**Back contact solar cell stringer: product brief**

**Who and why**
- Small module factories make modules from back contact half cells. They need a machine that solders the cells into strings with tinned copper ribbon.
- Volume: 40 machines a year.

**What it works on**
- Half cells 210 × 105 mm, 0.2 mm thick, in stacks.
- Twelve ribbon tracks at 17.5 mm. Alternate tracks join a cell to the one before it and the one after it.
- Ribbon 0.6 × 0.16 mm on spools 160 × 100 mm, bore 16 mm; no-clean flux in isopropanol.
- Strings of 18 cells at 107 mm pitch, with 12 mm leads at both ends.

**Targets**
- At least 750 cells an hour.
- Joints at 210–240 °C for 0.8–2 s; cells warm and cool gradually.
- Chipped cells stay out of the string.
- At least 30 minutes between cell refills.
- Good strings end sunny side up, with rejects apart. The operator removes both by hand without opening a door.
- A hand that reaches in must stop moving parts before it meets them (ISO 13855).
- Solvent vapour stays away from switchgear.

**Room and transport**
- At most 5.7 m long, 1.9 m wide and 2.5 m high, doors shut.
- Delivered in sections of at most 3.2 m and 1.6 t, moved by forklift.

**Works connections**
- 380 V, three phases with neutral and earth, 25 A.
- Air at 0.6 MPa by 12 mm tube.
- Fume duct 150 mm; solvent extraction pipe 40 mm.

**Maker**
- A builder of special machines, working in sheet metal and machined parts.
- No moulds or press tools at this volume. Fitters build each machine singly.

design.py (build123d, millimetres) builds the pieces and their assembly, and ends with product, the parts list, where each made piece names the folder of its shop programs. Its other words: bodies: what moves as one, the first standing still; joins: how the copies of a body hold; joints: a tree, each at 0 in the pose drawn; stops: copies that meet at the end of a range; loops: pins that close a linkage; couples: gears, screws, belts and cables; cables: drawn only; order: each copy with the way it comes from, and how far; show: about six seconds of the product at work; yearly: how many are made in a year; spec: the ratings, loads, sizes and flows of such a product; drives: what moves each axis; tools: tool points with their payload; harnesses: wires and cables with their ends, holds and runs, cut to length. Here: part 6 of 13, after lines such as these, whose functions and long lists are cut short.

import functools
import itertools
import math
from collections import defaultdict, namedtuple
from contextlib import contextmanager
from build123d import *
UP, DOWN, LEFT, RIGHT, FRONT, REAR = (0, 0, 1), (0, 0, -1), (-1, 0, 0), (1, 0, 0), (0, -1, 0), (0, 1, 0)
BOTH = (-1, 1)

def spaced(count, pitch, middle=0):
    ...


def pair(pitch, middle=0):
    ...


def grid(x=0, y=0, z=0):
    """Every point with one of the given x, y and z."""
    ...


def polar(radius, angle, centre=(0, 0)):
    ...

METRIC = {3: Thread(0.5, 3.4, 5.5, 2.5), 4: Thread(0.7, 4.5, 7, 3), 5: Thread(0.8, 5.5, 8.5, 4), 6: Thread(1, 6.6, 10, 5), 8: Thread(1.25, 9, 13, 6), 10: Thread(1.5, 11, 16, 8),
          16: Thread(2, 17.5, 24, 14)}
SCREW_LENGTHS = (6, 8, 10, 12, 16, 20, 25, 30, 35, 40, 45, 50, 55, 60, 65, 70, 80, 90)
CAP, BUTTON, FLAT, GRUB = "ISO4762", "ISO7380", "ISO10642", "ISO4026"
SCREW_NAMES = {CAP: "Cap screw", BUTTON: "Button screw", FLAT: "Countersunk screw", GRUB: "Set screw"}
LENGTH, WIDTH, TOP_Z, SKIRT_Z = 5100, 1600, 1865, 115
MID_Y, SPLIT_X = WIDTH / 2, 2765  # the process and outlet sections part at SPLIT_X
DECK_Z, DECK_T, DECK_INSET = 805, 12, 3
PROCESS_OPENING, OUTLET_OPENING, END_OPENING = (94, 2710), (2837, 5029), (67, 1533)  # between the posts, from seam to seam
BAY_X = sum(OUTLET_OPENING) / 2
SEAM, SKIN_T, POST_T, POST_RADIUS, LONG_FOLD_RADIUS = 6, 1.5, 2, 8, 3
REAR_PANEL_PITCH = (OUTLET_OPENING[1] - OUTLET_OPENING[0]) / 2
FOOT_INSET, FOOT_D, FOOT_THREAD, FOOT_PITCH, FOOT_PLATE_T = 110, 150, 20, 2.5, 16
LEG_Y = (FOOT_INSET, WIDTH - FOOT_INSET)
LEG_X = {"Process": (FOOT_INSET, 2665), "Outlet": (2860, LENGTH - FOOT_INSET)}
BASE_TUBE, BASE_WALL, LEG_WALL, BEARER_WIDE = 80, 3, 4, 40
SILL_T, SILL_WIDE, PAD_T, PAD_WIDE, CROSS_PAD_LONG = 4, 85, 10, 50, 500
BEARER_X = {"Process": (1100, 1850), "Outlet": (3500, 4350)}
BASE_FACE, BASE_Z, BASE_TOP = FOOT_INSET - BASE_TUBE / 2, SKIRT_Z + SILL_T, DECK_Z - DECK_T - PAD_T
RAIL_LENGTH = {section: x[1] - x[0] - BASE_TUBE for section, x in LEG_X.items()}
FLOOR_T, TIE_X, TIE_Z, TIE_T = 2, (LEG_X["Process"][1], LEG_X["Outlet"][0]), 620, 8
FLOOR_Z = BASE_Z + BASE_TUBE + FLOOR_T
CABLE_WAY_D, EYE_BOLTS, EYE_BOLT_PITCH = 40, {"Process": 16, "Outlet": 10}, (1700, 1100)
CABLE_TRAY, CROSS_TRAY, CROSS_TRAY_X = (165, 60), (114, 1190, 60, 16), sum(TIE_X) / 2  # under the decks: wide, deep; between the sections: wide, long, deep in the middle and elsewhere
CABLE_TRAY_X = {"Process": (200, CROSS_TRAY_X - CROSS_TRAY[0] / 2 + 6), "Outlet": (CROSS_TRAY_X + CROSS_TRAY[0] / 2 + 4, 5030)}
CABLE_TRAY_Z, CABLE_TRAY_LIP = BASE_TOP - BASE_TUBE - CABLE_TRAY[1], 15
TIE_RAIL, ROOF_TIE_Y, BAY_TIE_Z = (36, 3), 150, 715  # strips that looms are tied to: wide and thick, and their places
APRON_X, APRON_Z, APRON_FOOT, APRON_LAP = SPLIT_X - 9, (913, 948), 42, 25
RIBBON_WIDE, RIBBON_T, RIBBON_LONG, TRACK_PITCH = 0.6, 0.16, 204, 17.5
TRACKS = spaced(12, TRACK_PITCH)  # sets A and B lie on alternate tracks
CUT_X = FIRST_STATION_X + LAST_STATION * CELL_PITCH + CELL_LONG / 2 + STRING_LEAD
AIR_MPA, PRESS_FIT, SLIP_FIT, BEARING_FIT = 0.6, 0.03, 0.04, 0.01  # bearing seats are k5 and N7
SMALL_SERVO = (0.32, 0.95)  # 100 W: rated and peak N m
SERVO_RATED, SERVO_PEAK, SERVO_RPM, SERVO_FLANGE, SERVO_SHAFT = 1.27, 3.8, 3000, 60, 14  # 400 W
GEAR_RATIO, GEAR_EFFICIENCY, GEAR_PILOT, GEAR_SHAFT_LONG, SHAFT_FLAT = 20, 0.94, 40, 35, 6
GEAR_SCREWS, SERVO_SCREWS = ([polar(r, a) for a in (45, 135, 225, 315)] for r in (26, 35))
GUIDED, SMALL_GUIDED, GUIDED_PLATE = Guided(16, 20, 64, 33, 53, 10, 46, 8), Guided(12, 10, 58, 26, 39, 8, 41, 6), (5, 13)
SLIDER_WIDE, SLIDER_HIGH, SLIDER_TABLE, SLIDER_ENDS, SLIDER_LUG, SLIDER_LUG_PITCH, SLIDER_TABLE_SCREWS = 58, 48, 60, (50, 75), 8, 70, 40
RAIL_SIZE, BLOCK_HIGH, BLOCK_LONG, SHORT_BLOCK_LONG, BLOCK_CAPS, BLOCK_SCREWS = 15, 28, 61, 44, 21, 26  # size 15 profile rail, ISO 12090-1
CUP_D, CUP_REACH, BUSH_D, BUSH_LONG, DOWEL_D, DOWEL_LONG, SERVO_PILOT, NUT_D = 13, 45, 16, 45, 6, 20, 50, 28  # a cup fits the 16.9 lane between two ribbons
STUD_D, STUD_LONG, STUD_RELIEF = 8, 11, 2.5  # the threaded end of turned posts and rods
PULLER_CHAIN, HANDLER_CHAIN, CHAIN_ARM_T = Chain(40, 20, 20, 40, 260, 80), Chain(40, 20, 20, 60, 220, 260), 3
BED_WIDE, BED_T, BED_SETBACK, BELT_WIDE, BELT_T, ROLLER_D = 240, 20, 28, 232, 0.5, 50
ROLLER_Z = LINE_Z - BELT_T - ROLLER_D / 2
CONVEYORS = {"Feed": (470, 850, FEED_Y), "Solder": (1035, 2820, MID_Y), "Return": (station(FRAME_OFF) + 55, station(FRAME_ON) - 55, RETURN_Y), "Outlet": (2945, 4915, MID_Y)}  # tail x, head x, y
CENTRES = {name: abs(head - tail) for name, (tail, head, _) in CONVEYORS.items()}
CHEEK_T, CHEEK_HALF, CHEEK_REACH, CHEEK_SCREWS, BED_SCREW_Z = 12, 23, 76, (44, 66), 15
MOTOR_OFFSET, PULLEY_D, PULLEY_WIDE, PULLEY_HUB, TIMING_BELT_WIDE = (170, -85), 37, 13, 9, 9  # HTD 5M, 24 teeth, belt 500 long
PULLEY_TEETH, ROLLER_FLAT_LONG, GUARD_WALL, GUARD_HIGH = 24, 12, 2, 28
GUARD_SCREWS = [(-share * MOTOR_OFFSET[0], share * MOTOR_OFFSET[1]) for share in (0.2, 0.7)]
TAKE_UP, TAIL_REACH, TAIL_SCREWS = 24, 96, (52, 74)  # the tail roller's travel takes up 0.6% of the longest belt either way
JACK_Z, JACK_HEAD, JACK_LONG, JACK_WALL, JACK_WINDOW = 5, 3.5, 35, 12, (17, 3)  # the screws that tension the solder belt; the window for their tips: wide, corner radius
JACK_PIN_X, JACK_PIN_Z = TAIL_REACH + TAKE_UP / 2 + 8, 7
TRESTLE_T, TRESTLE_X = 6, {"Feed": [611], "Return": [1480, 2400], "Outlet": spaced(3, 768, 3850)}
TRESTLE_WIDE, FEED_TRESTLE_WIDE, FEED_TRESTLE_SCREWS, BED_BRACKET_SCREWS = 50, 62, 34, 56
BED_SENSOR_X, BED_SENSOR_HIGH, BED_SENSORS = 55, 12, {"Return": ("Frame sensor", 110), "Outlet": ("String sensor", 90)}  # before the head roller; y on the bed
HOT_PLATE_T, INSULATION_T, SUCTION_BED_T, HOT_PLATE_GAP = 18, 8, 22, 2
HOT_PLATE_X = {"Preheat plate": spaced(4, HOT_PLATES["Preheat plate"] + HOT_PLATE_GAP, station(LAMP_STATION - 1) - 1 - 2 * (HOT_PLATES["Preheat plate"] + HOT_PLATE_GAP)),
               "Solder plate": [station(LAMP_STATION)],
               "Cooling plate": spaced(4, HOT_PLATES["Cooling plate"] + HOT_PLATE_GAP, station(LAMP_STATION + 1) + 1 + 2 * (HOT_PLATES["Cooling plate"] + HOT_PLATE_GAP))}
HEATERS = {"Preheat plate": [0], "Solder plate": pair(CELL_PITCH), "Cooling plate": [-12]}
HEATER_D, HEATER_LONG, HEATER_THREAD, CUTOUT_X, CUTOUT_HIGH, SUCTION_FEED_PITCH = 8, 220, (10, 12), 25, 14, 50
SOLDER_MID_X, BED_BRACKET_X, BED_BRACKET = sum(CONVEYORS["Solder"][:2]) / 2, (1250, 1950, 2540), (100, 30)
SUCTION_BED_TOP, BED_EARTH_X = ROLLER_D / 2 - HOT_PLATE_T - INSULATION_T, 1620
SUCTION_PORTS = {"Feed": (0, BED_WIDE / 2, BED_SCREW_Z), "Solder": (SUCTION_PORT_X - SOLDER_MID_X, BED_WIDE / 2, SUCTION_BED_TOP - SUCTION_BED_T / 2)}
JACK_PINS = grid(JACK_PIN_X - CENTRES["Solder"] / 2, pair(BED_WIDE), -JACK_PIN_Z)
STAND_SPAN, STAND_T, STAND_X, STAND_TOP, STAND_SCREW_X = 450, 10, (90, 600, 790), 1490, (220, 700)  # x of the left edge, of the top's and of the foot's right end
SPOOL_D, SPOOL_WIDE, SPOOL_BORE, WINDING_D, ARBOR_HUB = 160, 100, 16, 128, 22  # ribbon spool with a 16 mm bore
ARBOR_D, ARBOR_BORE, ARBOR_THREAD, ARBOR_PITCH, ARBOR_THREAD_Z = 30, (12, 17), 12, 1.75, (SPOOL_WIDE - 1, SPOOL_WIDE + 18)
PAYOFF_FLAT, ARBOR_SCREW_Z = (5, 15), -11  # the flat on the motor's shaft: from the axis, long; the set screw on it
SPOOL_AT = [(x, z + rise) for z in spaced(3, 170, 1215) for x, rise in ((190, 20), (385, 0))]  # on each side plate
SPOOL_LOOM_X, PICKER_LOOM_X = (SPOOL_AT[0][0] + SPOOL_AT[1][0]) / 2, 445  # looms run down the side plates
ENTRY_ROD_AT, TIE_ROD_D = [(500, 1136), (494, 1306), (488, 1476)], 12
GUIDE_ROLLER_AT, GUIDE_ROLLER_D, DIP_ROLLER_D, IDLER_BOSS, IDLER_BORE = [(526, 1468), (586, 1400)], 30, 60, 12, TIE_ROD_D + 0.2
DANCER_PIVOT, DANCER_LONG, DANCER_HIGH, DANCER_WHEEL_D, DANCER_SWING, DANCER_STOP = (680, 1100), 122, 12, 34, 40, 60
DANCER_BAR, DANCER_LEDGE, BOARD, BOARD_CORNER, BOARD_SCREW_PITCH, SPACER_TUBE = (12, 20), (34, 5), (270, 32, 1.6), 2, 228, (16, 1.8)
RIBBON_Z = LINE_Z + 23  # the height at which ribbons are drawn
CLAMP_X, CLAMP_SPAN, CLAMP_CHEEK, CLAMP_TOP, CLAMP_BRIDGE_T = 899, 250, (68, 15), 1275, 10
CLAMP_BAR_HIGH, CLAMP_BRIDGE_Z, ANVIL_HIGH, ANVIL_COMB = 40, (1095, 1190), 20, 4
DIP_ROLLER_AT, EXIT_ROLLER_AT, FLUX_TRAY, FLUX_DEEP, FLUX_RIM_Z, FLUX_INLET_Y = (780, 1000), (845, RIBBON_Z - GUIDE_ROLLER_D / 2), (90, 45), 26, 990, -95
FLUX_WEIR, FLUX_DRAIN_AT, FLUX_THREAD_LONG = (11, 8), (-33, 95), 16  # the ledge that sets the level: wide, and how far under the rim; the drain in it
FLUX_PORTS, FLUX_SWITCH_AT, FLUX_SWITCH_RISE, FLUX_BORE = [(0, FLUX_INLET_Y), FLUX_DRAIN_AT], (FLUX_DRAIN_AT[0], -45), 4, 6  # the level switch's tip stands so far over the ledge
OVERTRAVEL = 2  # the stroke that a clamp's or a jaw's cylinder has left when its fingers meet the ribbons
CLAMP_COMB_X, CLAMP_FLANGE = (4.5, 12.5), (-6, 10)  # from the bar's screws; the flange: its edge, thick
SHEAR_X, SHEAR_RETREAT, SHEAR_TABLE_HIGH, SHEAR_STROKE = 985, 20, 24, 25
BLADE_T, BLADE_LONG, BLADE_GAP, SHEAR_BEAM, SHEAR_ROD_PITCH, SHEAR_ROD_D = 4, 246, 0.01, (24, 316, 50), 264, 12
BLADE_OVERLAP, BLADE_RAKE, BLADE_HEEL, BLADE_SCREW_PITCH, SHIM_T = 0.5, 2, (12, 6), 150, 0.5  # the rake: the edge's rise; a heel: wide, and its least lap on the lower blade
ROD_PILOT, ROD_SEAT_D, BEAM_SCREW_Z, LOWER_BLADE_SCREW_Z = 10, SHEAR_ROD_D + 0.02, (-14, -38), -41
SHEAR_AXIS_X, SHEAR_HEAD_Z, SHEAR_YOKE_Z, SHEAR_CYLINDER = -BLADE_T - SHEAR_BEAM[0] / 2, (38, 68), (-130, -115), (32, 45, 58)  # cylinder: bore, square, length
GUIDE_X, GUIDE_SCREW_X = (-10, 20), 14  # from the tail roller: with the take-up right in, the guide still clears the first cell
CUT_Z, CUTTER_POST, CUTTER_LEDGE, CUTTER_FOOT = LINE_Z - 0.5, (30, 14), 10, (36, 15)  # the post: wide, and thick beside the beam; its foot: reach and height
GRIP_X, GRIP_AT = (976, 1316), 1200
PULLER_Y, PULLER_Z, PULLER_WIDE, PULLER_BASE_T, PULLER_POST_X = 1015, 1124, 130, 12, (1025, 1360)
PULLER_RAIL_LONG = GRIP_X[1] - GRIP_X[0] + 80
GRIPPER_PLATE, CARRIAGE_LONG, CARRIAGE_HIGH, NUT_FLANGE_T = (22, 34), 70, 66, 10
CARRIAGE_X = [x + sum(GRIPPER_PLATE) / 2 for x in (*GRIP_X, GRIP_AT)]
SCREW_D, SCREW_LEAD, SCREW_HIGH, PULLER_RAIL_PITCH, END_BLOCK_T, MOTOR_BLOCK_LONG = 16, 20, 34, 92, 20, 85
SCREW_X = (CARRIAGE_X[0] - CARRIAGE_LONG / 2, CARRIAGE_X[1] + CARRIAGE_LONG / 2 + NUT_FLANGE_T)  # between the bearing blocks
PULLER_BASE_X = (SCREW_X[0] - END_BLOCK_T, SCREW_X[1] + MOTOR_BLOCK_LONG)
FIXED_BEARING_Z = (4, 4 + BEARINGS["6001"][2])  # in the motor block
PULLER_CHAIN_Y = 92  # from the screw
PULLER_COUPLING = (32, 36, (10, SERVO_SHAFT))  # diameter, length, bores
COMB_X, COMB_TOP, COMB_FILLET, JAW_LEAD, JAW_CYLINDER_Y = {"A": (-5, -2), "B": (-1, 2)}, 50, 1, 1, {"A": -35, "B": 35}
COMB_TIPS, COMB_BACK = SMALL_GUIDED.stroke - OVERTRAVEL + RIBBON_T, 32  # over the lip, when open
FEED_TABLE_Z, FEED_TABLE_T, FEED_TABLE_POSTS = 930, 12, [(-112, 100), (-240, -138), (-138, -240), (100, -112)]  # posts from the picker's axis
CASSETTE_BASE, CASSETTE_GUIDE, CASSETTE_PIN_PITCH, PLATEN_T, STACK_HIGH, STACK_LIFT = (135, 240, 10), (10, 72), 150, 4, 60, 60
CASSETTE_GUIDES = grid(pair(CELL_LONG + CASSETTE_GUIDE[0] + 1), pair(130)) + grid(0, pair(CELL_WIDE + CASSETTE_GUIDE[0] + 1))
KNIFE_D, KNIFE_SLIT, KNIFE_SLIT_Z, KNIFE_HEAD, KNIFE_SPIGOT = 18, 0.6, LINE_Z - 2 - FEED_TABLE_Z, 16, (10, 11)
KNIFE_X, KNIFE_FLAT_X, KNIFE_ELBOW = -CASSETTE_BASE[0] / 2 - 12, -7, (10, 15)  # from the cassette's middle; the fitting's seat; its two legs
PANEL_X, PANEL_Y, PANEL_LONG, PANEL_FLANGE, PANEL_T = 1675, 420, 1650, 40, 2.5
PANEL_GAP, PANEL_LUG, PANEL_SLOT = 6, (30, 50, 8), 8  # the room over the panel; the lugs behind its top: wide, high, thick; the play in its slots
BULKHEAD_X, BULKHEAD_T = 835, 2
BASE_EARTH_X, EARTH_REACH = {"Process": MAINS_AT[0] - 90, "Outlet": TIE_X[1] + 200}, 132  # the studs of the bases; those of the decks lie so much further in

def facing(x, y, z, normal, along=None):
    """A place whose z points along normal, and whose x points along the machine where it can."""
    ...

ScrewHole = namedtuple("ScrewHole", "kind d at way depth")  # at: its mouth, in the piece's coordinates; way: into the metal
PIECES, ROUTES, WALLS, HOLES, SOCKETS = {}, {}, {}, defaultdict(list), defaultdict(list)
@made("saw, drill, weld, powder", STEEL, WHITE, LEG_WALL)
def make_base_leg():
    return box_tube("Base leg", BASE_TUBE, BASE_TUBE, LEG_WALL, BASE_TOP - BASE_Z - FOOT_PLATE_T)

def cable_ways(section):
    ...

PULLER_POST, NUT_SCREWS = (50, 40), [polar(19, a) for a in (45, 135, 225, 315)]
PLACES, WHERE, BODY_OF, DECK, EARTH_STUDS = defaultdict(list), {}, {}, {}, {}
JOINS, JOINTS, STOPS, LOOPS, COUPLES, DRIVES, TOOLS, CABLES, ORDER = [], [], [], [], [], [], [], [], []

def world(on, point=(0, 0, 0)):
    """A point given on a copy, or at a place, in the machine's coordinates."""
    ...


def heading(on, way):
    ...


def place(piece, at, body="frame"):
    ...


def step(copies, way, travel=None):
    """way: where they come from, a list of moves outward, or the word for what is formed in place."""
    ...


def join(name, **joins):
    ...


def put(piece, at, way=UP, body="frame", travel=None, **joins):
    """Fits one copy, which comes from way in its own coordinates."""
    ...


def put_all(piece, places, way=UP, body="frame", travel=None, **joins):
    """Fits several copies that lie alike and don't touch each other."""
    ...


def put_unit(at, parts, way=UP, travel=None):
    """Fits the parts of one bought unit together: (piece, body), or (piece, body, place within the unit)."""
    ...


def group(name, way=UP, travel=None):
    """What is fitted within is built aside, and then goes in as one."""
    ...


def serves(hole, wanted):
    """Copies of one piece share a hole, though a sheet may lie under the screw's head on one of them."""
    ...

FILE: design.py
def drill(name, kind, d, mouth, way, depth):
    back, piece = WHERE[name].inverse(), name.rpartition("-")[0]
    hole = ScrewHole(kind, d, tuple(round(v, 2) + 0.0 for v in world(back, mouth)), tuple(round(v, 4) + 0.0 for v in heading(back, way)), depth)
    if not any(serves(other, hole) for other in HOLES[piece]):
        HOLES[piece].append(hole)
        if kind.startswith("tapped"):
            PIECES[piece].setdefault("threads", []).append({"male": False, "d": d, "pitch": METRIC[d].pitch, "from": hole.at, "to": list(Vector(hole.at) + Vector(hole.way) * depth)})


def tap(name, d, mouth, way, engaged, wall=None):
    wall = wall or WALLS[name.rpartition("-")[0]]
    drill(name, "tapped through" if wall else "tapped", d, mouth, way, wall or math.ceil(engaged + 1.5 * METRIC[d].pitch))


def screw_piece(standard, d, length):
    piece = f"{SCREW_NAMES[standard]} M{d}x{length}"
    PIECES[piece] = {"bought": f"{standard} M{d}x{length}"}
    return piece


def bolt(d, through, into, mouths, grip, way=UP, on=None, head=CAP, sunk=0, wall=None, engage=1.2, then=()):
    """Screws through one copy or several (none, where they pass through slots) into another. mouths: where the threads begin; way: toward the heads; both on the first copy, unless on is given.
    grip: the thickness passed through, of which sunk is counterbored; engage: the least length in the thread, in diameters; then: the further moves of their way out."""
    through = [through] if isinstance(through, str) else through
    on = on or through[0]
    length = next(n for n in SCREW_LENGTHS if n >= grip - sunk + engage * d - 1e-6)
    out, names = Vector(heading(on, way)), []
    for mouth in (Vector(world(on, m)) for m in mouths):
        top = mouth + out * grip
        names.append(place(screw_piece(head, d, length), Plane(top - out * sunk, z_dir=out).location, BODY_OF[into]))
        tap(into, d, mouth, -out, length - grip + sunk, wall)
        for name in through:
            drill(name, "clear", d, top, -out, grip)
        if sunk or head == FLAT:
            drill(through[0], "counterbore" if sunk else "countersink", d, top, -out, sunk or round(1.12 * d, 2))
        if head == FLAT and grip < 0.62 * d:
            drill(into, "countersink", d, top, -out, round(1.12 * d, 2))
    if set(through) & set(DECK.values()) and out.Z < 0:
        then = [(0, 0, -2 * BASE_TUBE)]
    step(names, [list(out * (length + sunk + 2)), *map(list, then)] if then else list(out), length + sunk + 2)
    return names


def screw_in(piece, places, into, d, engaged, wall=None, travel=None, way=UP):
    """Fits pieces that carry a stud of their own, which points along their -z."""
    for at in places:
        tap(into, d, world(at), heading(at, DOWN), engaged, wall)
    return put_all(piece, places, way, BODY_OF[into], travel or engaged + 8)


def set_screw(d, length, hub, tip, way, wall, then=None):
    """A set screw through the wall of a hub; tip: where it bears on the shaft's flat or key; then: the further move of its way out."""
    out, tip = Vector(heading(hub, way)), Vector(world(hub, tip))
    tap(hub, d, tip + out * wall, -out, length, wall + 1)
    step([place(screw_piece(GRUB, d, length), Plane(tip + out * length, z_dir=out).location, BODY_OF[hub])], [list(out * (wall + 2)), list(then)] if then else list(out), wall + 2)


def joint(name, kind, on, at, axis, limits=None, **words):
    """The joint and the body that it moves share a name. axis is given at the place at."""
    JOINTS.append({"name": name, "type": kind, "on": on, "moves": name, "at": world(at), "axis": heading(at, axis), **({"range": list(limits)} if limits else {}), **words})


def drive(name, by, rated, peak, speed, brake=False):
    DRIVES.append({"joint": name, "by": list(by), "rated": round(rated, 2), "peak": round(peak, 2), "speed": speed, "brake": brake})


# ---- Fitting the bought units
def fit_gear_motor(at, plate, thick, body, sunk, turn):
    """at: on the plate's far face, with z along the shaft. turn: of the case, to where its plug has room."""
    motor = put_unit(at, [("Gear motor", "frame", Rot(0, 0, turn)), ("Gear motor shaft", body)], DOWN, 45)
    bolt(5, plate, motor[0], GEAR_SCREWS, thick, on=at, sunk=sunk)
    return motor


def gear_drive(name, motor):
    drive(name, motor, SERVO_RATED * GEAR_RATIO * GEAR_EFFICIENCY, 0.8 * SERVO_PEAK * GEAR_RATIO * GEAR_EFFICIENCY, 6 * SERVO_RPM / GEAR_RATIO)


def fit_bearing(kind, at, housing, body, way=DOWN):
    """Presses a bearing into its housing, and gives the inner ring."""
    outer, inner = put_unit(at, [(f"{kind} bearing outer", BODY_OF[housing]), (f"{kind} bearing inner", body)], way, MOTOR_BLOCK_LONG)
    join(outer, press=housing)
    return inner


def lock_coupling(sleeve, d, long, bores):
    for size, end in zip(bores, BOTH):
        set_screw(5, 8, sleeve, (0, size / 2, end * (long / 2 - 7)), REAR, (d - size) / 2)


def air_drive(name, cylinder, bore_d, rod_d, count=1, speed=200):
    """Rated on the rod side, the peak on the full piston."""
    drive(name, cylinder, count * AIR_MPA * math.pi / 4 * (bore_d ** 2 - rod_d ** 2), count * AIR_MPA * math.pi / 4 * bore_d ** 2, speed)


def fit_guided(name, at, holder, out=0, piece="Guided cylinder", size=GUIDED, wall=None, spare=0, **words):
    """Gives the cylinder's plate and the middle of its face; out: how far it stands extended; spare: the stroke that is left when its work stops it."""
    cylinder = put_unit(at, [(piece, BODY_OF[holder]), (f"{piece} plate", name, Pos(0, 0, out))], FRONT, 20)
    bolt(4, cylinder[0], holder, [(-13, 0, -8), (13, 0, 8 - size.long)], size.thick, FRONT, sunk=4.5, wall=wall)
    joint(name, "slide", BODY_OF[holder], at * Pos(0, -size.thick / 2, 0), UP, (-out, round(size.stroke - spare - out, 2)), **words)
    air_drive(name, cylinder, size.bore, size.rod_d)
    return cylinder[1], at * Pos(0, -size.thick / 2, GUIDED_PLATE[1] + out)


def bolt_to_plate(name, plate, face, grip, **words):
    bolt(4, name, plate, grid(pair(24)), grip, on=face, **words)


def fit_slider(name, piece, at, holder, stroke, out, lead, way=UP, brake=False, **words):
    """A ball screw slider with its 100 W servo; gives the table and the middle of its face."""
    slider = put_unit(at, [(piece, "frame"), (f"{piece} table", name, Pos(0, out, 0))], way)
    bolt(5, slider[0], holder, grid(pair(SLIDER_LUG_PITCH), (0, stroke)), SLIDER_LUG)
    joint(name, "slide", "frame", at * Pos(0, out, SLIDER_HIGH / 2), REAR, (-out, stroke - out), **words)
    drive(name, slider, *(0.9 * 2000 * math.pi * torque / lead for torque in SMALL_SERVO), lead * SERVO_RPM / 60, brake)
    return slider[1], at * Pos(0, out, SLIDER_HIGH)


def bolt_to_table(name, table, face, grip, **words):
    bolt(5, name, table, grid(pair(SLIDER_TABLE_SCREWS), pair(SLIDER_TABLE_SCREWS)), grip, on=face, **words)


def fit_chain(piece, size, at, floor, arm, **words):
    """at: on the floor, under the screw of the towed end, with x toward the bend."""
    at *= Pos(size.upper - size.pitch / 2, 0, 0)
    with group(f"{BODY_OF[arm]} chain", tuple(heading(at, RIGHT)), size.lower):  # it is filled on the bench
        ends = put_unit(at, [(piece, "frame"), (f"{piece} loop", BODY_OF[arm])])
    bolt(5, ends[0], floor, grid(size.pitch / 2 - size.lower), 2, head=BUTTON, **words)
    bolt(5, ends[1], arm, grid(size.pitch / 2 - size.upper, 0, 2 * size.radius), 2, head=BUTTON)


def fit_earth(name, holder, at, wall=None, way=UP):
    """The wire leaves along x."""
    EARTH_STUDS[name], = screw_in("Earth stud", [at], holder, 6, 6, wall, way=way)


def fit_cups(holder, points, nipple, way=DOWN):
    return screw_in("Suction cup", [WHERE[holder] * facing(*point, way, nipple) for point in points], holder, 5, 8, travel=20)


# ---- Base frames, feet and decks
# A section is lifted by forks under both bottom rails, at the two bearers: the process section's 1350 kg bend them with 130 MPa at most.
SILL, BOTTOM_RAIL, LEGS, FLOOR, BEARERS, END_PADS = {}, {}, {}, {}, {}, {}


def fit_base(section, opening, end_x):
    xs, middle = LEG_X[section], sum(LEG_X[section]) / 2
    low, high = BASE_Z + BASE_TUBE / 2, BASE_TOP - BASE_TUBE / 2
    legs, rails, plates = {}, {}, []

    def fit_leg(x, y, way):
        legs[x, y] = put("Base leg", Pos(x, y, BASE_Z + FOOT_PLATE_T) * Rot(0, 0, 180 * (y > MID_Y)), way)
        plates.append(put("Foot plate", Pos(x, y, BASE_Z), DOWN, weld=legs[x, y]))

    with group(f"{section.lower()} base", RIGHT, 100):  # MIG welded in a fixture; the pads are milled flat afterwards
        for y in LEG_Y:
            with group(f"{section.lower()} base side {1 + (y > MID_Y)}", REAR):
                fit_leg(xs[0], y, UP)
                for z, piece in ((low, "bottom rail"), (high, "top rail")):
                    at = Pos(middle, y, z) * Rot(0, 0, 180 * (y > MID_Y)) * facing(-RAIL_LENGTH[section] / 2, 0, 0, RIGHT)
                    rails[y, z] = put(f"{section} {piece}", at, LEFT, travel=100, weld=legs[xs[0], y])
                fit_leg(xs[1], y, RIGHT if y < MID_Y else LEFT)
                join(legs[xs[1], y], weld=[rails[y, low], rails[y, high]])
            if y < MID_Y:
                crosses = {(x, z): put("Base cross rail", facing(x, y + BASE_TUBE / 2, z, REAR, RIGHT if x < middle else LEFT), weld=legs[x, y]) for x in xs for z in (low, high)}
                bearers = {(x, z): put("Bearer", facing(x, y + BASE_TUBE / 2, z, REAR), weld=rails[y, z]) for x in BEARER_X[section] for z in (low, high)}
                FLOOR[section] = put(f"{section} floor", Pos(middle, MID_Y, FLOOR_Z - FLOOR_T), REAR, travel=WIDTH, weld=[crosses[x, low] for x in xs])
                if section == "Process":
                    bulkhead = put("Bulkhead", facing(BULKHEAD_X, MID_Y, 0, RIGHT), RIGHT, travel=WIDTH, weld=[FLOOR[section], rails[y, high]])
        if section == "Process":
            join(bulkhead, weld=rails[LEG_Y[1], high])
            for x in BEARER_X[section]:
                put("Panel lug", facing(x, PANEL_Y + PANEL_T, BASE_TOP - BASE_TUBE - PANEL_LUG[1] / 2, REAR), DOWN, travel=PANEL_Y, weld=bearers[x, high])
        for (x, z), name in crosses.items():
            join(name, weld=legs[x, LEG_Y[1]])
        for (x, z), name in bearers.items():
            join(name, weld=rails[LEG_Y[1], z])
        pads = [put(f"{section} deck pad", Pos(middle, y, BASE_TOP), weld=rails[y, high]) for y in LEG_Y]
        middle_pads = [put("Bearer pad", Pos(x, MID_Y, BASE_TOP), weld=bearers[x, high]) for x in BEARER_X[section]]
        END_PADS[section] = [put("End pad", Pos(x, MID_Y, BASE_TOP), weld=crosses[x, high]) for x in xs]
        tray = put(f"{section} cable tray", Pos(CABLE_TRAY_X[section][0], MID_Y, CABLE_TRAY_Z), RIGHT, travel=SPLIT_X,
                   weld=[name for (x, z), name in {**bearers, **crosses}.items() if z == high and x > CABLE_TRAY_X[section][0]])
        for side, y, turn in (("front", LEG_Y[0], 0), ("rear", LEG_Y[1], 180)):
            face = Pos(sum(opening) / 2, MID_Y, SKIRT_Z) * Rot(0, 0, turn) * Pos(0, -MID_Y, 0)
            BOTTOM_RAIL[section, side] = rails[y, low]
            SILL[section, side] = put(f"{section} sill", face * Pos(0, DECK_INSET, 0), DOWN, weld=rails[y, low])
            if section == "Process":
                inward = REAR if y < MID_Y else FRONT
                put("Section tie", facing(sum(TIE_X) / 2, y + inward[1] * BASE_TUBE / 2, TIE_Z, inward), weld=legs[xs[1], y])
            elif side == "front":
                put("Door mullion", face * Pos(0, BASE_FACE / 2, SILL_T), FRONT, travel=100, weld=[rails[y, low], rails[y, high]])
        if section == "Process":
            put("Cross tray", Pos(CROSS_TRAY_X, MID_Y, CABLE_TRAY_Z - CROSS_TRAY[2]), DOWN, travel=100, weld=[tray, "Section tie-1"])
        else:
            put("Bay tie rail", Pos(xs[1] - (BASE_TUBE + TIE_RAIL[0]) / 2, MID_Y, BAY_TIE_Z - TIE_RAIL[1]), travel=100, weld=crosses[xs[1], high])
        BOTTOM_RAIL[section, "end"] = crosses[xs[end_x > 0], low]
        SILL[section, "end"] = put("End sill", Pos(end_x, MID_Y, SKIRT_Z) * Rot(0, 0, 90 if end_x else -90) * Pos(0, DECK_INSET, 0), DOWN, weld=BOTTOM_RAIL[section, "end"])
        if section == "Outlet":
            panel_z = (BASE_Z + DECK_Z - DECK_T - 2) / 2
            put_all("Rear panel", [facing(x, WIDTH, panel_z, REAR) for x in pair(REAR_PANEL_PITCH, BAY_X)], travel=100, weld=[SILL[section, "rear"], rails[LEG_Y[1], high]])
            put("End panel", facing(LENGTH, MID_Y, panel_z, RIGHT), travel=100, weld=SILL[section, "end"])
    for plate in plates:
        put("Levelling foot", WHERE[plate] * Pos(0, 0, -BASE_Z), DOWN, travel=80)
    deck = DECK[section] = put(f"{section} deck", Pos(SPLIT_X, MID_Y, DECK_Z))
    for pad in pads:
        bolt(8, deck, pad, grid(spaced(3, RAIL_LENGTH[section] / 2 - 30), 0, PAD_T), DECK_T, on=pad, head=FLAT, engage=1)
    for pad in middle_pads:
        bolt(8, deck, pad, grid(0, 0, PAD_T), DECK_T, on=pad, head=FLAT, engage=1)
    for mouth in grid(pair(EYE_BOLT_PITCH[0], middle), pair(EYE_BOLT_PITCH[1], MID_Y), DECK_Z):  # for eye bolts DIN 580, which lift the bare deck only
        tap(deck, EYE_BOLTS[section], mouth, DOWN, DECK_T)
    put_all("Deck grommet", [Pos(x, y, DECK_Z) for x, y in cable_ways(section)], press=deck)
    LEGS.update(legs)
    BEARERS.update(bearers)


fit_base("Process", PROCESS_OPENING, 0)
fit_base("Outlet", OUTLET_OPENING, LENGTH)
for number, leg_y in enumerate(LEG_Y, 1):
    bolt(8, f"Section tie-{number}", LEGS[TIE_X[1], leg_y], grid((TIE_X[1] - TIE_X[0]) / 2, pair(60)), TIE_T, engage=1)


def fit_base_earths():
    for section, side, y, inward, outward in (("Outlet", "front", LEG_Y[0], REAR, FRONT), ("Process", "rear", LEG_Y[1], FRONT, REAR)):
        fit_earth(f"{section} base", BOTTOM_RAIL[section, side], facing(BASE_EARTH_X[section], y, BASE_Z + BASE_TUBE, UP, inward))
        fit_earth(f"{section} deck", DECK[section], facing(BASE_EARTH_X[section], y + inward[1] * EARTH_REACH, DECK_Z - DECK_T, DOWN, outward),
                  way=[(0, 0, 2 * BASE_TUBE), (400, 0, 0)])


fit_base_earths()


# ---- Conveyors
BELTS, TAIL_CHEEKS = {}, {}


def fit_hot_plates(bed):
    board, low = put("Insulating board", WHERE[bed]), ROLLER_Z + ROLLER_D / 2 - HOT_PLATE_T
    for piece, xs in HOT_PLATE_X.items():
        for plate in put_all(piece, [Pos(x, MID_Y, low) for x in xs]):
            bolt(5, [plate, board], bed, [(side * 25, side * (BED_WIDE / 2 - 22), -INSULATION_T) for side in BOTH], HOT_PLATE_T + INSULATION_T, sunk=8)
            screw_in("Cartridge heater", [WHERE[plate] * facing(x, BED_WIDE / 2 - 1, HOT_PLATE_T / 2 - 1, REAR, LEFT) for x in HEATERS[piece]], plate, *HEATER_THREAD, travel=HEATER_LONG + 10)
            screw_in("Thermal cutout", [WHERE[plate] * facing(CUTOUT_X, BED_WIDE / 2 - 1, HOT_PLATE_T / 2, REAR)], plate, 4, 6)
    fit_earth("bed", bed, facing(BED_EARTH_X, MID_Y + BED_WIDE / 2, ROLLER_Z + SUCTION_BED_TOP - SUCTION_BED_T / 2, REAR, DOWN))


def fit_jacks(bed, cheeks):
    """The glass cloth belt doesn't stretch: a screw is backed out of each tail cheek against a pin in the bed."""
    for cheek, (x, y, z), side in zip(cheeks, JACK_PINS, BOTH):
        middle, out = y + side * CHEEK_T / 2, JACK_PIN_X - TAIL_REACH - DOWEL_D / 2 - JACK_HEAD
        mouth = WHERE[bed] * facing(x - JACK_PIN_X + TAIL_REACH, middle, -JACK_Z, RIGHT)
        tap(cheek, 5, world(mouth), heading(mouth, DOWN), JACK_WALL, JACK_WALL + JACK_WINDOW[1])
        put("Jack screw", mouth * Pos(0, 0, out), travel=JACK_LONG)
        put("Dowel pin", WHERE[bed] * facing(x, y - side * DOWEL_LONG / 2, z, (0, side, 0)), travel=DOWEL_LONG, press=bed)


def fit_conveyor(name):
    """Built on the bench about its bed; x runs from the tail to the head."""
    tail_x, head_x, y = CONVEYORS[name]
    at, half = Pos((tail_x + head_x) / 2, y, ROLLER_Z) * Rot(0, 0, 180 * (head_x < tail_x)), CENTRES[name] / 2
    deck, screw_z = DECK["Outlet" if name == "Outlet" else "Process"], (-BED_SCREW_Z if name == "Solder" else BED_SCREW_Z)
    head, tail, rotor = (f"{name.lower()} {word}" for word in ("belt", "tail roller", "motor"))
    drive_side, drive_cheek = (1, "Rear drive cheek") if name == "Solder" else (-1, "Drive cheek")
    if name == "Solder":
        stands = put_all("Bed bracket", [Pos(x, y + (BED_WIDE + BED_BRACKET[1]) / 2, DECK_Z) for x in BED_BRACKET_X])
        for stand in stands:
            bolt(10, deck, stand, grid(pair(60)), DECK_T, DOWN, on=stand)
    else:
        stands = put_all("Feed trestle" if name == "Feed" else "Trestle", [Pos(x, y, DECK_Z) for x in TRESTLE_X[name]])
        for stand in stands:
            bolt(8, stand, deck, grid(0, pair(160)), TRESTLE_T)
    with group(f"{name.lower()} conveyor", UP, 200):
        bed = put(f"{name} bed", at)
        if name == "Solder":
            fit_hot_plates(bed)
        if name in BED_SENSORS:
            sensor, aside = BED_SENSORS[name]
            screw_in(sensor, [at * facing(half - BED_SENSOR_X, aside, ROLLER_D / 2 - BED_T, DOWN)], bed, 8, BED_T, BED_T)
        for end, piece, body in ((-1, "Tail roller", tail), (1, "Drive roller", head)):
            drum, cheeks = put(piece, at * facing(end * half, 0, 0, (0, drive_side, 0)), (end, 0, 0), body), []
            for side in BOTH:
                driving = end > 0 and side == drive_side
                seat = at * facing(end * half, side * BED_WIDE / 2, 0, (0, side, 0), RIGHT if driving else (-end, 0, 0))
                with group(f"{body} cheek {len(cheeks) + 1}", tuple(heading(seat, UP))):
                    cheeks.append(put(drive_cheek if driving else "Roller cheek" if end > 0 else "Tail cheek", seat))
                    join(fit_bearing("Roller", seat, cheeks[-1], body), press=drum)
                bolt(6, cheeks[-1] if end > 0 else [], bed, grid([end * (half - x) for x in (CHEEK_SCREWS if end > 0 else TAIL_SCREWS)], side * BED_WIDE / 2, screw_z), CHEEK_T, (0, side, 0), on=at, sunk=6.5 * (end > 0), engage=1.5)
            if end < 0:
                idler, TAIL_CHEEKS[name] = drum, cheeks
        BELTS[name] = put(f"{name} belt", at, "wound")
        if name == "Solder":
            fit_jacks(bed, TAIL_CHEEKS[name])
        if port := SUCTION_PORTS.get(name):
            screw_in(f"{name} nipple", [at * facing(*port, REAR, UP if name == "Feed" else RIGHT)], bed, PIECES[f"{name} nipple"]["threads"][0]["d"], 8)
        cheek = cheeks[drive_side > 0]
        seats = [WHERE[cheek], WHERE[cheek] * Pos(-MOTOR_OFFSET[0], -drive_side * MOTOR_OFFSET[1], 0)]
        slope = seats[0] * Rot(0, 0, (1 + drive_side) * math.degrees(math.atan2(*MOTOR_OFFSET[::-1])))
        motor = fit_gear_motor(seats[1], cheek, CHEEK_T, rotor, 5.5, -90 if name == "Outlet" else 90)
        pulleys = [put("Timing pulley", seat * Pos(0, 0, CHEEK_T + 1), body=body) for seat, body in zip(seats, (head, rotor))]
        for pulley in pulleys:
            set_screw(5, 8, pulley, (0, SHAFT_FLAT, PULLEY_WIDE + PULLEY_HUB / 2), REAR, 8)
        timing = put("Timing belt", slope * Pos(0, 0, CHEEK_T + 1 + PULLEY_WIDE / 2), "wound")
        if head_x > SPLIT_X:
            bolt(4, put("Belt guard", slope * Pos(0, 0, CHEEK_T)), cheek, GUARD_SCREWS, GUARD_HIGH, sunk=20, wall=CHEEK_T, engage=2)
    for stand in stands:
        x = world(stand)[0]
        screw_x = {"Feed": pair(FEED_TRESTLE_SCREWS, x), "Solder": pair(BED_BRACKET_SCREWS, x)}.get(name, x)
        for side in [1] if name == "Solder" else BOTH:
            bolt(8, stand, bed, grid(screw_x, y + side * BED_WIDE / 2, ROLLER_Z + (-12 if name == "Solder" else screw_z)),
                 BED_BRACKET[1] if name == "Solder" else TRESTLE_T, (0, side, 0), on=Pos())
    for body, piece in ((head, drum), (tail, idler), (rotor, motor[1])):
        joint(body, "hinge", "frame", piece, (0, 0, drive_side))
    COUPLES.append({"follows": tail, "drive": head, "between": [idler, drum], "belt": BELTS[name]})
    COUPLES.append({"follows": rotor, "drive": head, "between": pulleys[::-1], "belt": timing})
    gear_drive(head, motor)


bolt(6, put("Guard apron", Pos(APRON_X, MID_Y, DECK_Z)), DECK["Outlet"], grid(APRON_FOOT - 14, pair(BED_WIDE)), POST_T, head=BUTTON, engage=1.5)
for conveyor in ("Solder", "Outlet", "Return", "Feed"):
    fit_conveyor(conveyor)


# ---- Shears
def fit_shear(name, at, stands, grip, sunk=0, on="frame"):
    """A cylinder under the beam draws the upper blade down by two rods. stands: what carries the beam's front and rear end."""
    axis, ends, upper = at * Pos(SHEAR_AXIS_X, 0, 0), pair(SHEAR_ROD_PITCH), at * Pos(BLADE_GAP, 0, 0)
    with group(name, UP, 200):
        beam = put("Shear beam", at, body=on)
        put_all("Guide bush", [axis * Pos(0, y, -SHEAR_BEAM[2]) for y in ends], DOWN, on, press=beam)
        bolt(4, put("Lower blade", at, RIGHT, on), beam, grid(-BLADE_T, pair(BLADE_SCREW_PITCH), LOWER_BLADE_SCREW_Z), BLADE_T, RIGHT, head=FLAT, engage=2)
        cylinder = put_unit(axis * facing(0, 0, -SHEAR_BEAM[2] - SHEAR_CYLINDER[2], DOWN), [("Shear cylinder", on), ("Shear piston", name)])
        bolt(5, cylinder[0], beam, grid(0, pair(45), -SHEAR_CYLINDER[2]), SHEAR_CYLINDER[2], sunk=6)
        with group(f"{name} head", UP, 180):
            head = put("Shear head", at, body=name)
            shim, blade = (put(piece, upper, RIGHT, name) for piece in ("Blade shim", "Upper blade"))
            bolt(4, [blade, shim], head, grid(-SHIM_T, pair(BLADE_SCREW_PITCH), sum(SHEAR_HEAD_Z) / 2), BLADE_T + SHIM_T, RIGHT, head=FLAT, engage=1.8)
            rods = screw_in("Shear rod", [axis * facing(0, y, SHEAR_HEAD_Z[0] + ROD_PILOT, DOWN) for y in ends], head, STUD_D, STUD_LONG, travel=30)
        yoke = put("Shear yoke", axis * Pos(0, 0, SHEAR_YOKE_Z[1]), DOWN, name)
        for y, into in zip((*ends, 0), (*rods, cylinder[1])):
            bolt(6, yoke, into, grid(0, y), SHEAR_YOKE_Z[1] - SHEAR_YOKE_Z[0], DOWN)
    for stand, side in zip(stands, BOTH):
        bolt(5, stand, beam, grid(0, side * SHEAR_BEAM[1] / 2, BEAM_SCREW_Z), grip, (0, side, 0), on=axis, sunk=sunk, engage=1.6)
    joint(name, "slide", on, axis, DOWN, (0, SHEAR_STROKE))
    air_drive(name, cylinder, SHEAR_CYLINDER[0], 16)


def fit_string_cutter():
    """Two posts stand over the outlet base's end pad. The guard has screws of its own."""
    at, thick = Pos(CUT_X, MID_Y, CUT_Z), CUTTER_POST[1]
    posts = [put("Cutter post", Pos(CUT_X + SHEAR_AXIS_X, MID_Y, DECK_Z) * Rot(0, 0, turn) * Pos(0, SHEAR_BEAM[1] / 2, 0)) for turn in (180, 0)]
    for stand in posts:
        bolt(8, [stand, DECK["Outlet"]], END_PADS["Outlet"][0], grid(0, 12 - CUTTER_FOOT[0], -DECK_T), CUTTER_FOOT[1] + DECK_T, engage=1)
    fit_shear("string cutter", at, posts, thick, thick - TRESTLE_T)
    cover = put("Cutter guard", at * Pos(SHEAR_AXIS_X, 0, 0), travel=130)
    for stand in posts:
        bolt(4, cover, stand, grid(8, thick, CUT_Z - DECK_Z + sum(BEAM_SCREW_Z) / 2), SKIN_T, REAR, on=stand, head=BUTTON, wall=thick, engage=1.5)


def fit_ribbon_shear():
    """It draws back on a slide table, to bare the ribbon ends for the gripper."""
    at = Pos(SHEAR_X + SHEAR_AXIS_X, MID_Y, DECK_Z)
    slide = put_unit(at, [("Shear slide", "frame"), ("Shear slide table", "shear retreat")])
    bolt(6, slide[0], DECK["Process"], grid(-25, pair(85)), 8)
    joint("shear retreat", "slide", "frame", at, LEFT, (0, SHEAR_RETREAT))
    air_drive("shear retreat", slide, 16, 6)
    stand = put("Shear stand", at * Pos(0, 0, SHEAR_TABLE_HIGH), body="shear retreat")
    bolt(6, stand, slide[1], grid(0, pair(52)), TRESTLE_T, engage=1)
    fit_shear("ribbon shear", Pos(SHEAR_X, MID_Y, RIBBON_Z), [stand, stand], TRESTLE_T, on="shear retreat")
    guide = put("Ribbon guide", Pos(CONVEYORS["Solder"][0], MID_Y, ROLLER_Z))
    for cheek, y in zip(TAIL_CHEEKS["Solder"], pair(BED_WIDE + CHEEK_T)):
        bolt(4, guide, cheek, grid(GUIDE_SCREW_X, y, CHEEK_HALF), RIBBON_Z - ROLLER_Z - 4 - CHEEK_HALF, sunk=4.5)


fit_ribbon_shear()
fit_string_cutter()


# ---- Flux bath, ribbon clamps and pay-off stand
def bolt_between(sides, thick, inside, bars):
    """Screws two side plates to what lies between them: (copy, thread, places as (x, z))."""
    for plate, side in zip(sides, BOTH):
        for bar, d, places in bars:
            bolt(d, plate, bar, [(x, MID_Y + side * inside / 2, z) for x, z in places], thick, (0, side, 0), on=Pos(), engage=1.5)


def across(x, z, y=0):
    """A place on the line whose z points to the front."""
    return facing(x, MID_Y + y, z, FRONT)


def fit_idler(name, piece, at, travel):
    put(piece, across(*at), DOWN, name, travel)
    joint(name, "hinge", "frame", across(*at), DOWN)


def fit_clamps():
    thick, tray_x, bars, combs, out = CLAMP_CHEEK[1], DIP_ROLLER_AT[0], [], [], GUIDED.stroke - OVERTRAVEL
    put("Drip pan", Pos(tray_x, MID_Y, DECK_Z), rests=DECK["Process"])
    with group("ribbon clamps", UP, 300):
        cheeks = [put("Clamp cheek", Pos(CLAMP_X, MID_Y - (CLAMP_SPAN + thick) / 2, DECK_Z))]
        with group("clamp bridge", REAR):
            bridge = put("Clamp bridge", Pos(CLAMP_X, MID_Y, CLAMP_BRIDGE_Z[1]))
            for name, turn in (("clamp a", 0), ("clamp b", 180)):
                side = Pos(CLAMP_X, MID_Y, RIBBON_Z + RIBBON_T) * Rot(0, 0, turn)
                plate, face = fit_guided(name, side * facing(-CLAMP_BRIDGE_T / 2, 0, CLAMP_BAR_HIGH + GUIDED_PLATE[1] + out, DOWN, REAR), bridge, out, wall=CLAMP_BRIDGE_T, spare=OVERTRAVEL - RIBBON_T)
                combs.append(put("Clamp bar", side * Pos(-(CLAMP_BRIDGE_T + GUIDED.thick) / 2, 0, 0), DOWN, name))
                bolt_to_plate(combs[-1], plate, face, CLAMP_FLANGE[1])
        head = put("Clamp head", Pos(CLAMP_X, MID_Y, CLAMP_TOP), REAR)
        screw_in("Clamp regulator", [Pos(CLAMP_X, MID_Y - 80, CLAMP_TOP)], head, 8, 10, 15)
        anvil = put("Clamp anvil", Pos(CLAMP_X, MID_Y, RIBBON_Z), DOWN)
        STOPS.extend({"joint": BODY_OF[comb], "at": RIBBON_T, "between": [comb, anvil]} for comb in combs)
        bars += [(bridge, 5, [(CLAMP_X, z) for z in pair(60, sum(CLAMP_BRIDGE_Z) / 2)]), (head, 6, [(CLAMP_X, CLAMP_TOP - 7.5)]),
                 (anvil, 6, [(x, RIBBON_Z - ANVIL_HIGH / 2) for x in pair(40, CLAMP_X)])]
        for name, piece, at in (("dip roller", "Dip roller", DIP_ROLLER_AT), ("exit roller", "Exit roller", EXIT_ROLLER_AT)):
            bars.append((put("Flux rod", across(*at), DOWN), 6, [at]))
            fit_idler(name, piece, at, CLAMP_SPAN + 10)
        tray = put("Flux tray", Pos(tray_x, MID_Y, FLUX_RIM_Z), DOWN)
        for piece, port, wall in (("Flux nipple", FLUX_PORTS[0], FLUX_TRAY[1] - FLUX_DEEP), ("Flux nipple", FLUX_DRAIN_AT, None), ("Level switch", FLUX_SWITCH_AT, None)):
            screw_in(piece, [WHERE[tray] * facing(*port, -FLUX_TRAY[1], DOWN)], tray, 8, FLUX_THREAD_LONG, wall)
        bars.append((tray, 6, [(tray_x, FLUX_RIM_Z - 36)]))
        cheeks.append(put("Clamp cheek", Pos(CLAMP_X, MID_Y + (CLAMP_SPAN + thick) / 2, DECK_Z), REAR))
        bolt_between(cheeks, thick, CLAMP_SPAN, bars)
    for cheek in cheeks:
        bolt(8, DECK["Process"], cheek, grid((-120, 10)), DECK_T, DOWN, on=cheek)

def fit_spool(number, plate, at):
    """at: on the plate's outer face, with z pointing inward."""
    name, shoulder = f"spool {number}", at * Pos(0, 0, STAND_T + ARBOR_HUB)
    x, y, z = world(at)
    away = heading(at, RIGHT)[0] * (SPOOL_LOOM_X - x) < 0  # each socket faces the loom between the two columns
    motor = put_unit(at, [("Payoff motor", "frame", Rot(0, 0, 180 * away)), ("Payoff motor shaft", name)], DOWN)
    bolt(5, plate, motor[0], [(x + k * 24, y, z + k * 24) for k in BOTH], STAND_T, heading(at, UP), on=Pos())
    arbor = put("Spool arbor", shoulder, body=name, travel=30)
    set_screw(5, 8, arbor, (0, PAYOFF_FLAT[0], ARBOR_SCREW_Z), REAR, ARBOR_D / 2 - PAYOFF_FLAT[0])
    put("Ribbon spool", shoulder * Pos(0, 0, SPOOL_WIDE / 2), body=name, travel=SPOOL_WIDE + 25)
    put("Spool collar", shoulder * Pos(0, 0, SPOOL_WIDE), body=name, travel=25)
    joint(name, "hinge", "frame", at, UP)
    drive(name, motor, 2.6, 3.9, 600)


def fit_dancer(number, y):
    name, at = f"dancer {number}", across(*DANCER_PIVOT, y)
    seat = at * Pos(-DANCER_LONG, 0, 5.1 - TRACK_PITCH / 2)
    with group(name, REAR, STAND_SPAN):
        arm = put("Dancer arm", at, body=name)
        tap(arm, 5, world(seat), heading(seat, DOWN), 5)
        put_unit(seat, [("Dancer stud", name), ("Dancer wheel", f"{name} wheel")])
    joint(name, "hinge", "frame", at, DOWN, (0, DANCER_SWING), holds_by="load")
    joint(f"{name} wheel", "hinge", name, seat, UP)
    return arm


def fit_payoff():
    plates, rest_x, rest_z = [], DANCER_PIVOT[0] - DANCER_STOP, DANCER_PIVOT[1] - DANCER_HIGH / 2
    stop_at = tuple(round(v, 2) for v in polar((DANCER_HIGH + TIE_ROD_D) / 2, 90 - DANCER_SWING, polar(DANCER_STOP, 180 - DANCER_SWING, DANCER_PIVOT)))

    def fit_side(side):
        with group(f"spool side {len(plates) + 1}", REAR, 200):
            plates.append(put("Spool plate", Pos(0, MID_Y + side * (STAND_SPAN + STAND_T) / 2, DECK_Z)))
            for x, z in SPOOL_AT:
                fit_spool(len(PLACES["Ribbon spool"]) + 1, plates[-1], facing(x, MID_Y + side * (STAND_SPAN / 2 + STAND_T), z, (0, -side, 0)))

    with group("pay-off stand", UP, 500):
        fit_side(-1)
        rod_at = [*ENTRY_ROD_AT, *GUIDE_ROLLER_AT, DANCER_PIVOT, stop_at]
        rods = put_all("Stand rod", [across(*at) for at in rod_at], DOWN)
        for number, at in enumerate(GUIDE_ROLLER_AT, 1):
            fit_idler(f"guide roller {number}", "Guide roller", at, STAND_SPAN + 10)
        put("Dancer spacer", across(*DANCER_PIVOT, TRACKS[0] - TRACK_PITCH / 2), DOWN, travel=STAND_SPAN + 10)
        arms = [fit_dancer(number, y) for number, y in enumerate(TRACKS, 1)]
        put("Dancer spacer", across(*DANCER_PIVOT, STAND_SPAN / 2), DOWN, travel=STAND_SPAN / 2)
        with group("dancer rest", DOWN):
            rest = put("Dancer rest", Pos(rest_x, MID_Y, rest_z))
            board = put("Dancer board", WHERE[rest] * facing((DANCER_BAR[0] + DANCER_LEDGE[0]) / 2, 0, -DANCER_LEDGE[1], UP, REAR), travel=20)
            bolt(3, board, rest, grid(pair(BOARD_SCREW_PITCH)), BOARD[2], engage=2, then=[(0, 0, 20)])
        STOPS.extend({"joint": BODY_OF[arm], "at": at, "between": [arm, stop]} for arm in arms for at, stop in ((0, rest), (DANCER_SWING, rods[-1])))
        fit_side(1)
        bolt_between(plates, STAND_T, STAND_SPAN, [*((name, 6, [at]) for name, at in zip(rods, rod_at)), (rest, 5, [(rest_x + x, rest_z - (DANCER_BAR[1] + DANCER_LEDGE[1]) / 2) for x in (2, DANCER_LEDGE[0] - 2)])])
    for plate in plates:
        bolt(6, DECK["Process"], plate, grid(STAND_SCREW_X), DECK_T, DOWN, on=plate, engage=2)


fit_clamps()
fit_payoff()


# ---- Ribbon puller
def fit_gripper(carriage):
    bite, combs = Pos(GRIP_AT, MID_Y, RIBBON_Z), []
    lift, face = fit_guided("gripper lift", WHERE[carriage] * facing(0, -PULLER_WIDE / 2 - 10, CARRIAGE_HIGH - GUIDED.long, DOWN, LEFT), carriage)
    with group("gripper", DOWN):
        body = put("Gripper plate", bite, body="gripper lift")
        for which in "BA":
            name = f"jaw {which.lower()}"
            plate, seat = fit_guided(name, bite * facing(GRIPPER_PLATE[0], JAW_CYLINDER_Y[which], COMB_TOP + GUIDED_PLATE[1], DOWN, REAR), body, 0, "Jaw cylinder", SMALL_GUIDED, 12, OVERTRAVEL - RIBBON_T)
            combs.append(put(f"Finger comb {which.lower()}", bite, LEFT, name))
            bolt_to_plate(combs[-1], plate, seat, 6, head=FLAT)
        jaw = put("Gripper jaw", bite, DOWN, "gripper lift")
        STOPS.extend({"joint": BODY_OF[comb], "at": COMB_TIPS, "between": [comb, jaw]} for comb in combs)
        bolt(4, body, jaw, grid(GRIPPER_PLATE[0], pair(160), 21), GRIPPER_PLATE[1] - GRIPPER_PLATE[0], RIGHT, engage=1)
    bolt_to_plate(body, lift, face, 10)
    TOOLS.append({"on": jaw, "at": world(bite), "payload_kg": 0.05})


def fit_puller():
    name, spindle, post_y = "ribbon puller", "puller screw", PULLER_Y - PULLER_WIDE / 2 + PULLER_POST[1] / 2 + 10
    on_axis = lambda x, way: facing(x, PULLER_Y, PULLER_Z + SCREW_HIGH, way, (0, way[0], 0))
    posts = put_all("Puller post", [Pos(x, post_y, DECK_Z) for x in PULLER_POST_X])
    for stand in posts:
        bolt(10, DECK["Process"], stand, grid(), DECK_T, DOWN, on=stand)
    with group(name, UP, 200):
        base = put("Puller base", Pos(sum(PULLER_BASE_X) / 2, PULLER_Y, PULLER_Z - PULLER_BASE_T))
        guides = [put_unit(Pos(sum(SCREW_X) / 2, y, PULLER_Z), [("Puller rail", "frame"), ("Puller block", name, Pos(CARRIAGE_X[2] - sum(SCREW_X) / 2, 0, 0))]) for y in pair(PULLER_RAIL_PITCH, PULLER_Y)]
        for rail, _ in guides:
            bolt(4, rail, base, grid(spaced(3, PULLER_RAIL_LONG / 2 - 30)), RAIL_SIZE, sunk=5.5)
        carriage = put("Puller carriage", Pos(CARRIAGE_X[2], PULLER_Y, PULLER_Z), body=name)
        for _, runner in guides:
            bolt(4, carriage, runner, grid(pair(BLOCK_SCREWS), pair(BLOCK_SCREWS), BLOCK_HIGH), CARRIAGE_HIGH - 10 - BLOCK_HIGH, on=runner, sunk=8)
        screw, nut = put_unit(on_axis(SCREW_X[0], RIGHT), [("Puller screw", spindle), ("Puller nut", name, Pos(0, 0, CARRIAGE_X[2] + CARRIAGE_LONG / 2 - SCREW_X[0]))], travel=400)
        bolt(5, nut, carriage, NUT_SCREWS, NUT_FLANGE_T, sunk=5.5)
        for piece, x, way, seat in (("Screw end block", SCREW_X[0], LEFT, 0), ("Screw motor block", SCREW_X[1], RIGHT, FIXED_BEARING_Z[0])):
            with group(piece.lower(), way, 100):
                housing = put(piece, on_axis(x, way))
                join(fit_bearing("Screw", on_axis(x + seat, way), housing, spindle, UP if seat else DOWN), press=screw)
                if seat:
                    put("Retaining ring", on_axis(x + FIXED_BEARING_Z[1], way), travel=MOTOR_BLOCK_LONG, snap=housing)
            bolt(6, base, housing, [(side * 24, -SCREW_HIGH, END_BLOCK_T / 2) for side in BOTH], PULLER_BASE_T, FRONT, on=housing, sunk=6.5)
            STOPS.append({"joint": name, "at": GRIP_X[way == RIGHT] - GRIP_AT, "between": [nut if way == RIGHT else carriage, housing]})
        put("Bearing nut", on_axis(SCREW_X[1] + FIXED_BEARING_Z[1], RIGHT), body=spindle, travel=MOTOR_BLOCK_LONG)
        sleeve = put("Puller coupling", on_axis(PULLER_BASE_X[1] - 31, RIGHT), body=spindle)
        motor = put_unit(on_axis(PULLER_BASE_X[1], LEFT), [("Puller motor", "frame", Rot(0, 0, 180)), ("Puller motor shaft", spindle)], DOWN)
        lock_coupling(sleeve, *PULLER_COUPLING)
        bolt(5, motor[0], housing, SERVO_SCREWS, 8, DOWN)
        joint(name, "slide", "frame", carriage, RIGHT, [x - GRIP_AT for x in GRIP_X], after={"shear retreat": SHEAR_RETREAT})
        joint(spindle, "hinge", "frame", screw, UP)
        fit_gripper(carriage)
        arm = put("Puller chain arm", WHERE[carriage] * Pos(0, 0, CARRIAGE_HIGH - 10), body=name)
        bolt(4, arm, carriage, grid(pair(24), 22), CHAIN_ARM_T, engage=1.5)
        fit_chain("Puller chain", PULLER_CHAIN, WHERE[carriage] * Pos(0, PULLER_CHAIN_Y, 0), base, arm)
    for stand in posts:
        bolt(8, base, stand, grid(0, 6, PULLER_Z - PULLER_BASE_T - DECK_Z), PULLER_BASE_T, on=stand, head=FLAT, engage=1.5)
    COUPLES.append({"follows": spindle, "drive": name, "ratio": -360 / SCREW_LEAD, "between": [screw, nut], "unit": True})
    drive(name, motor, *(0.9 * 2000 * math.pi * torque / SCREW_LEAD for torque in (SERVO_RATED, SERVO_PEAK)), SCREW_LEAD * SERVO_RPM / 60)


fit_puller()


# ---- Cassettes, picker and robot
def fit_cassette(number, table, at):
    name = f"stack lift {number}"
    lift = put_unit(at * Pos(0, 0, -FEED_TABLE_T), [("Stack lift", "frame"), ("Stack lift rod", name)], DOWN)
    bolt(3, table, lift[0], [(k * 15.5, k * 15.5, 0) for k in BOTH], FEED_TABLE_T, on=lift[0], sunk=6)  # NEMA 17
    put_all("Dowel pin", [at * Pos(0, y, -FEED_TABLE_T) for y in pair(CASSETTE_PIN_PITCH)], press=table)
    knife = put("Air knife", at * Pos(KNIFE_X, 0, 0), press=table)
    screw_in("Elbow fitting", [WHERE[knife] * facing(KNIFE_FLAT_X, 0, KNIFE_SLIT_Z + KNIFE_SLIT / 2, LEFT)], knife, 5, 4)
    screw_in("Cassette sensor", [at * facing(0, -45, -FEED_TABLE_T, DOWN)], table, 8, FEED_TABLE_T - 0.5)
    with group(f"cassette {number}"):
        base = put("Cassette base", at, rests=table)
        put_all("Cassette guide", [at * Pos(x, y, CASSETTE_BASE[2]) for x, y, _ in CASSETTE_GUIDES], press=base)
    platen = put("Stack platen", at * Pos(0, 0, CASSETTE_BASE[2] + 1), body=name, travel=100, rests=lift[1])
    put("Cell stack", WHERE[platen] * Pos(0, 0, PLATEN_T), body=name, travel=100, rests=platen)
    joint(name, "slide", "frame", at, UP, (0, STACK_LIFT))
    drive(name, lift, 150, 220, 20)
    TOOLS.append({"on": platen, "at": world(platen, (0, 0, PLATEN_T)), "payload_kg": 3})
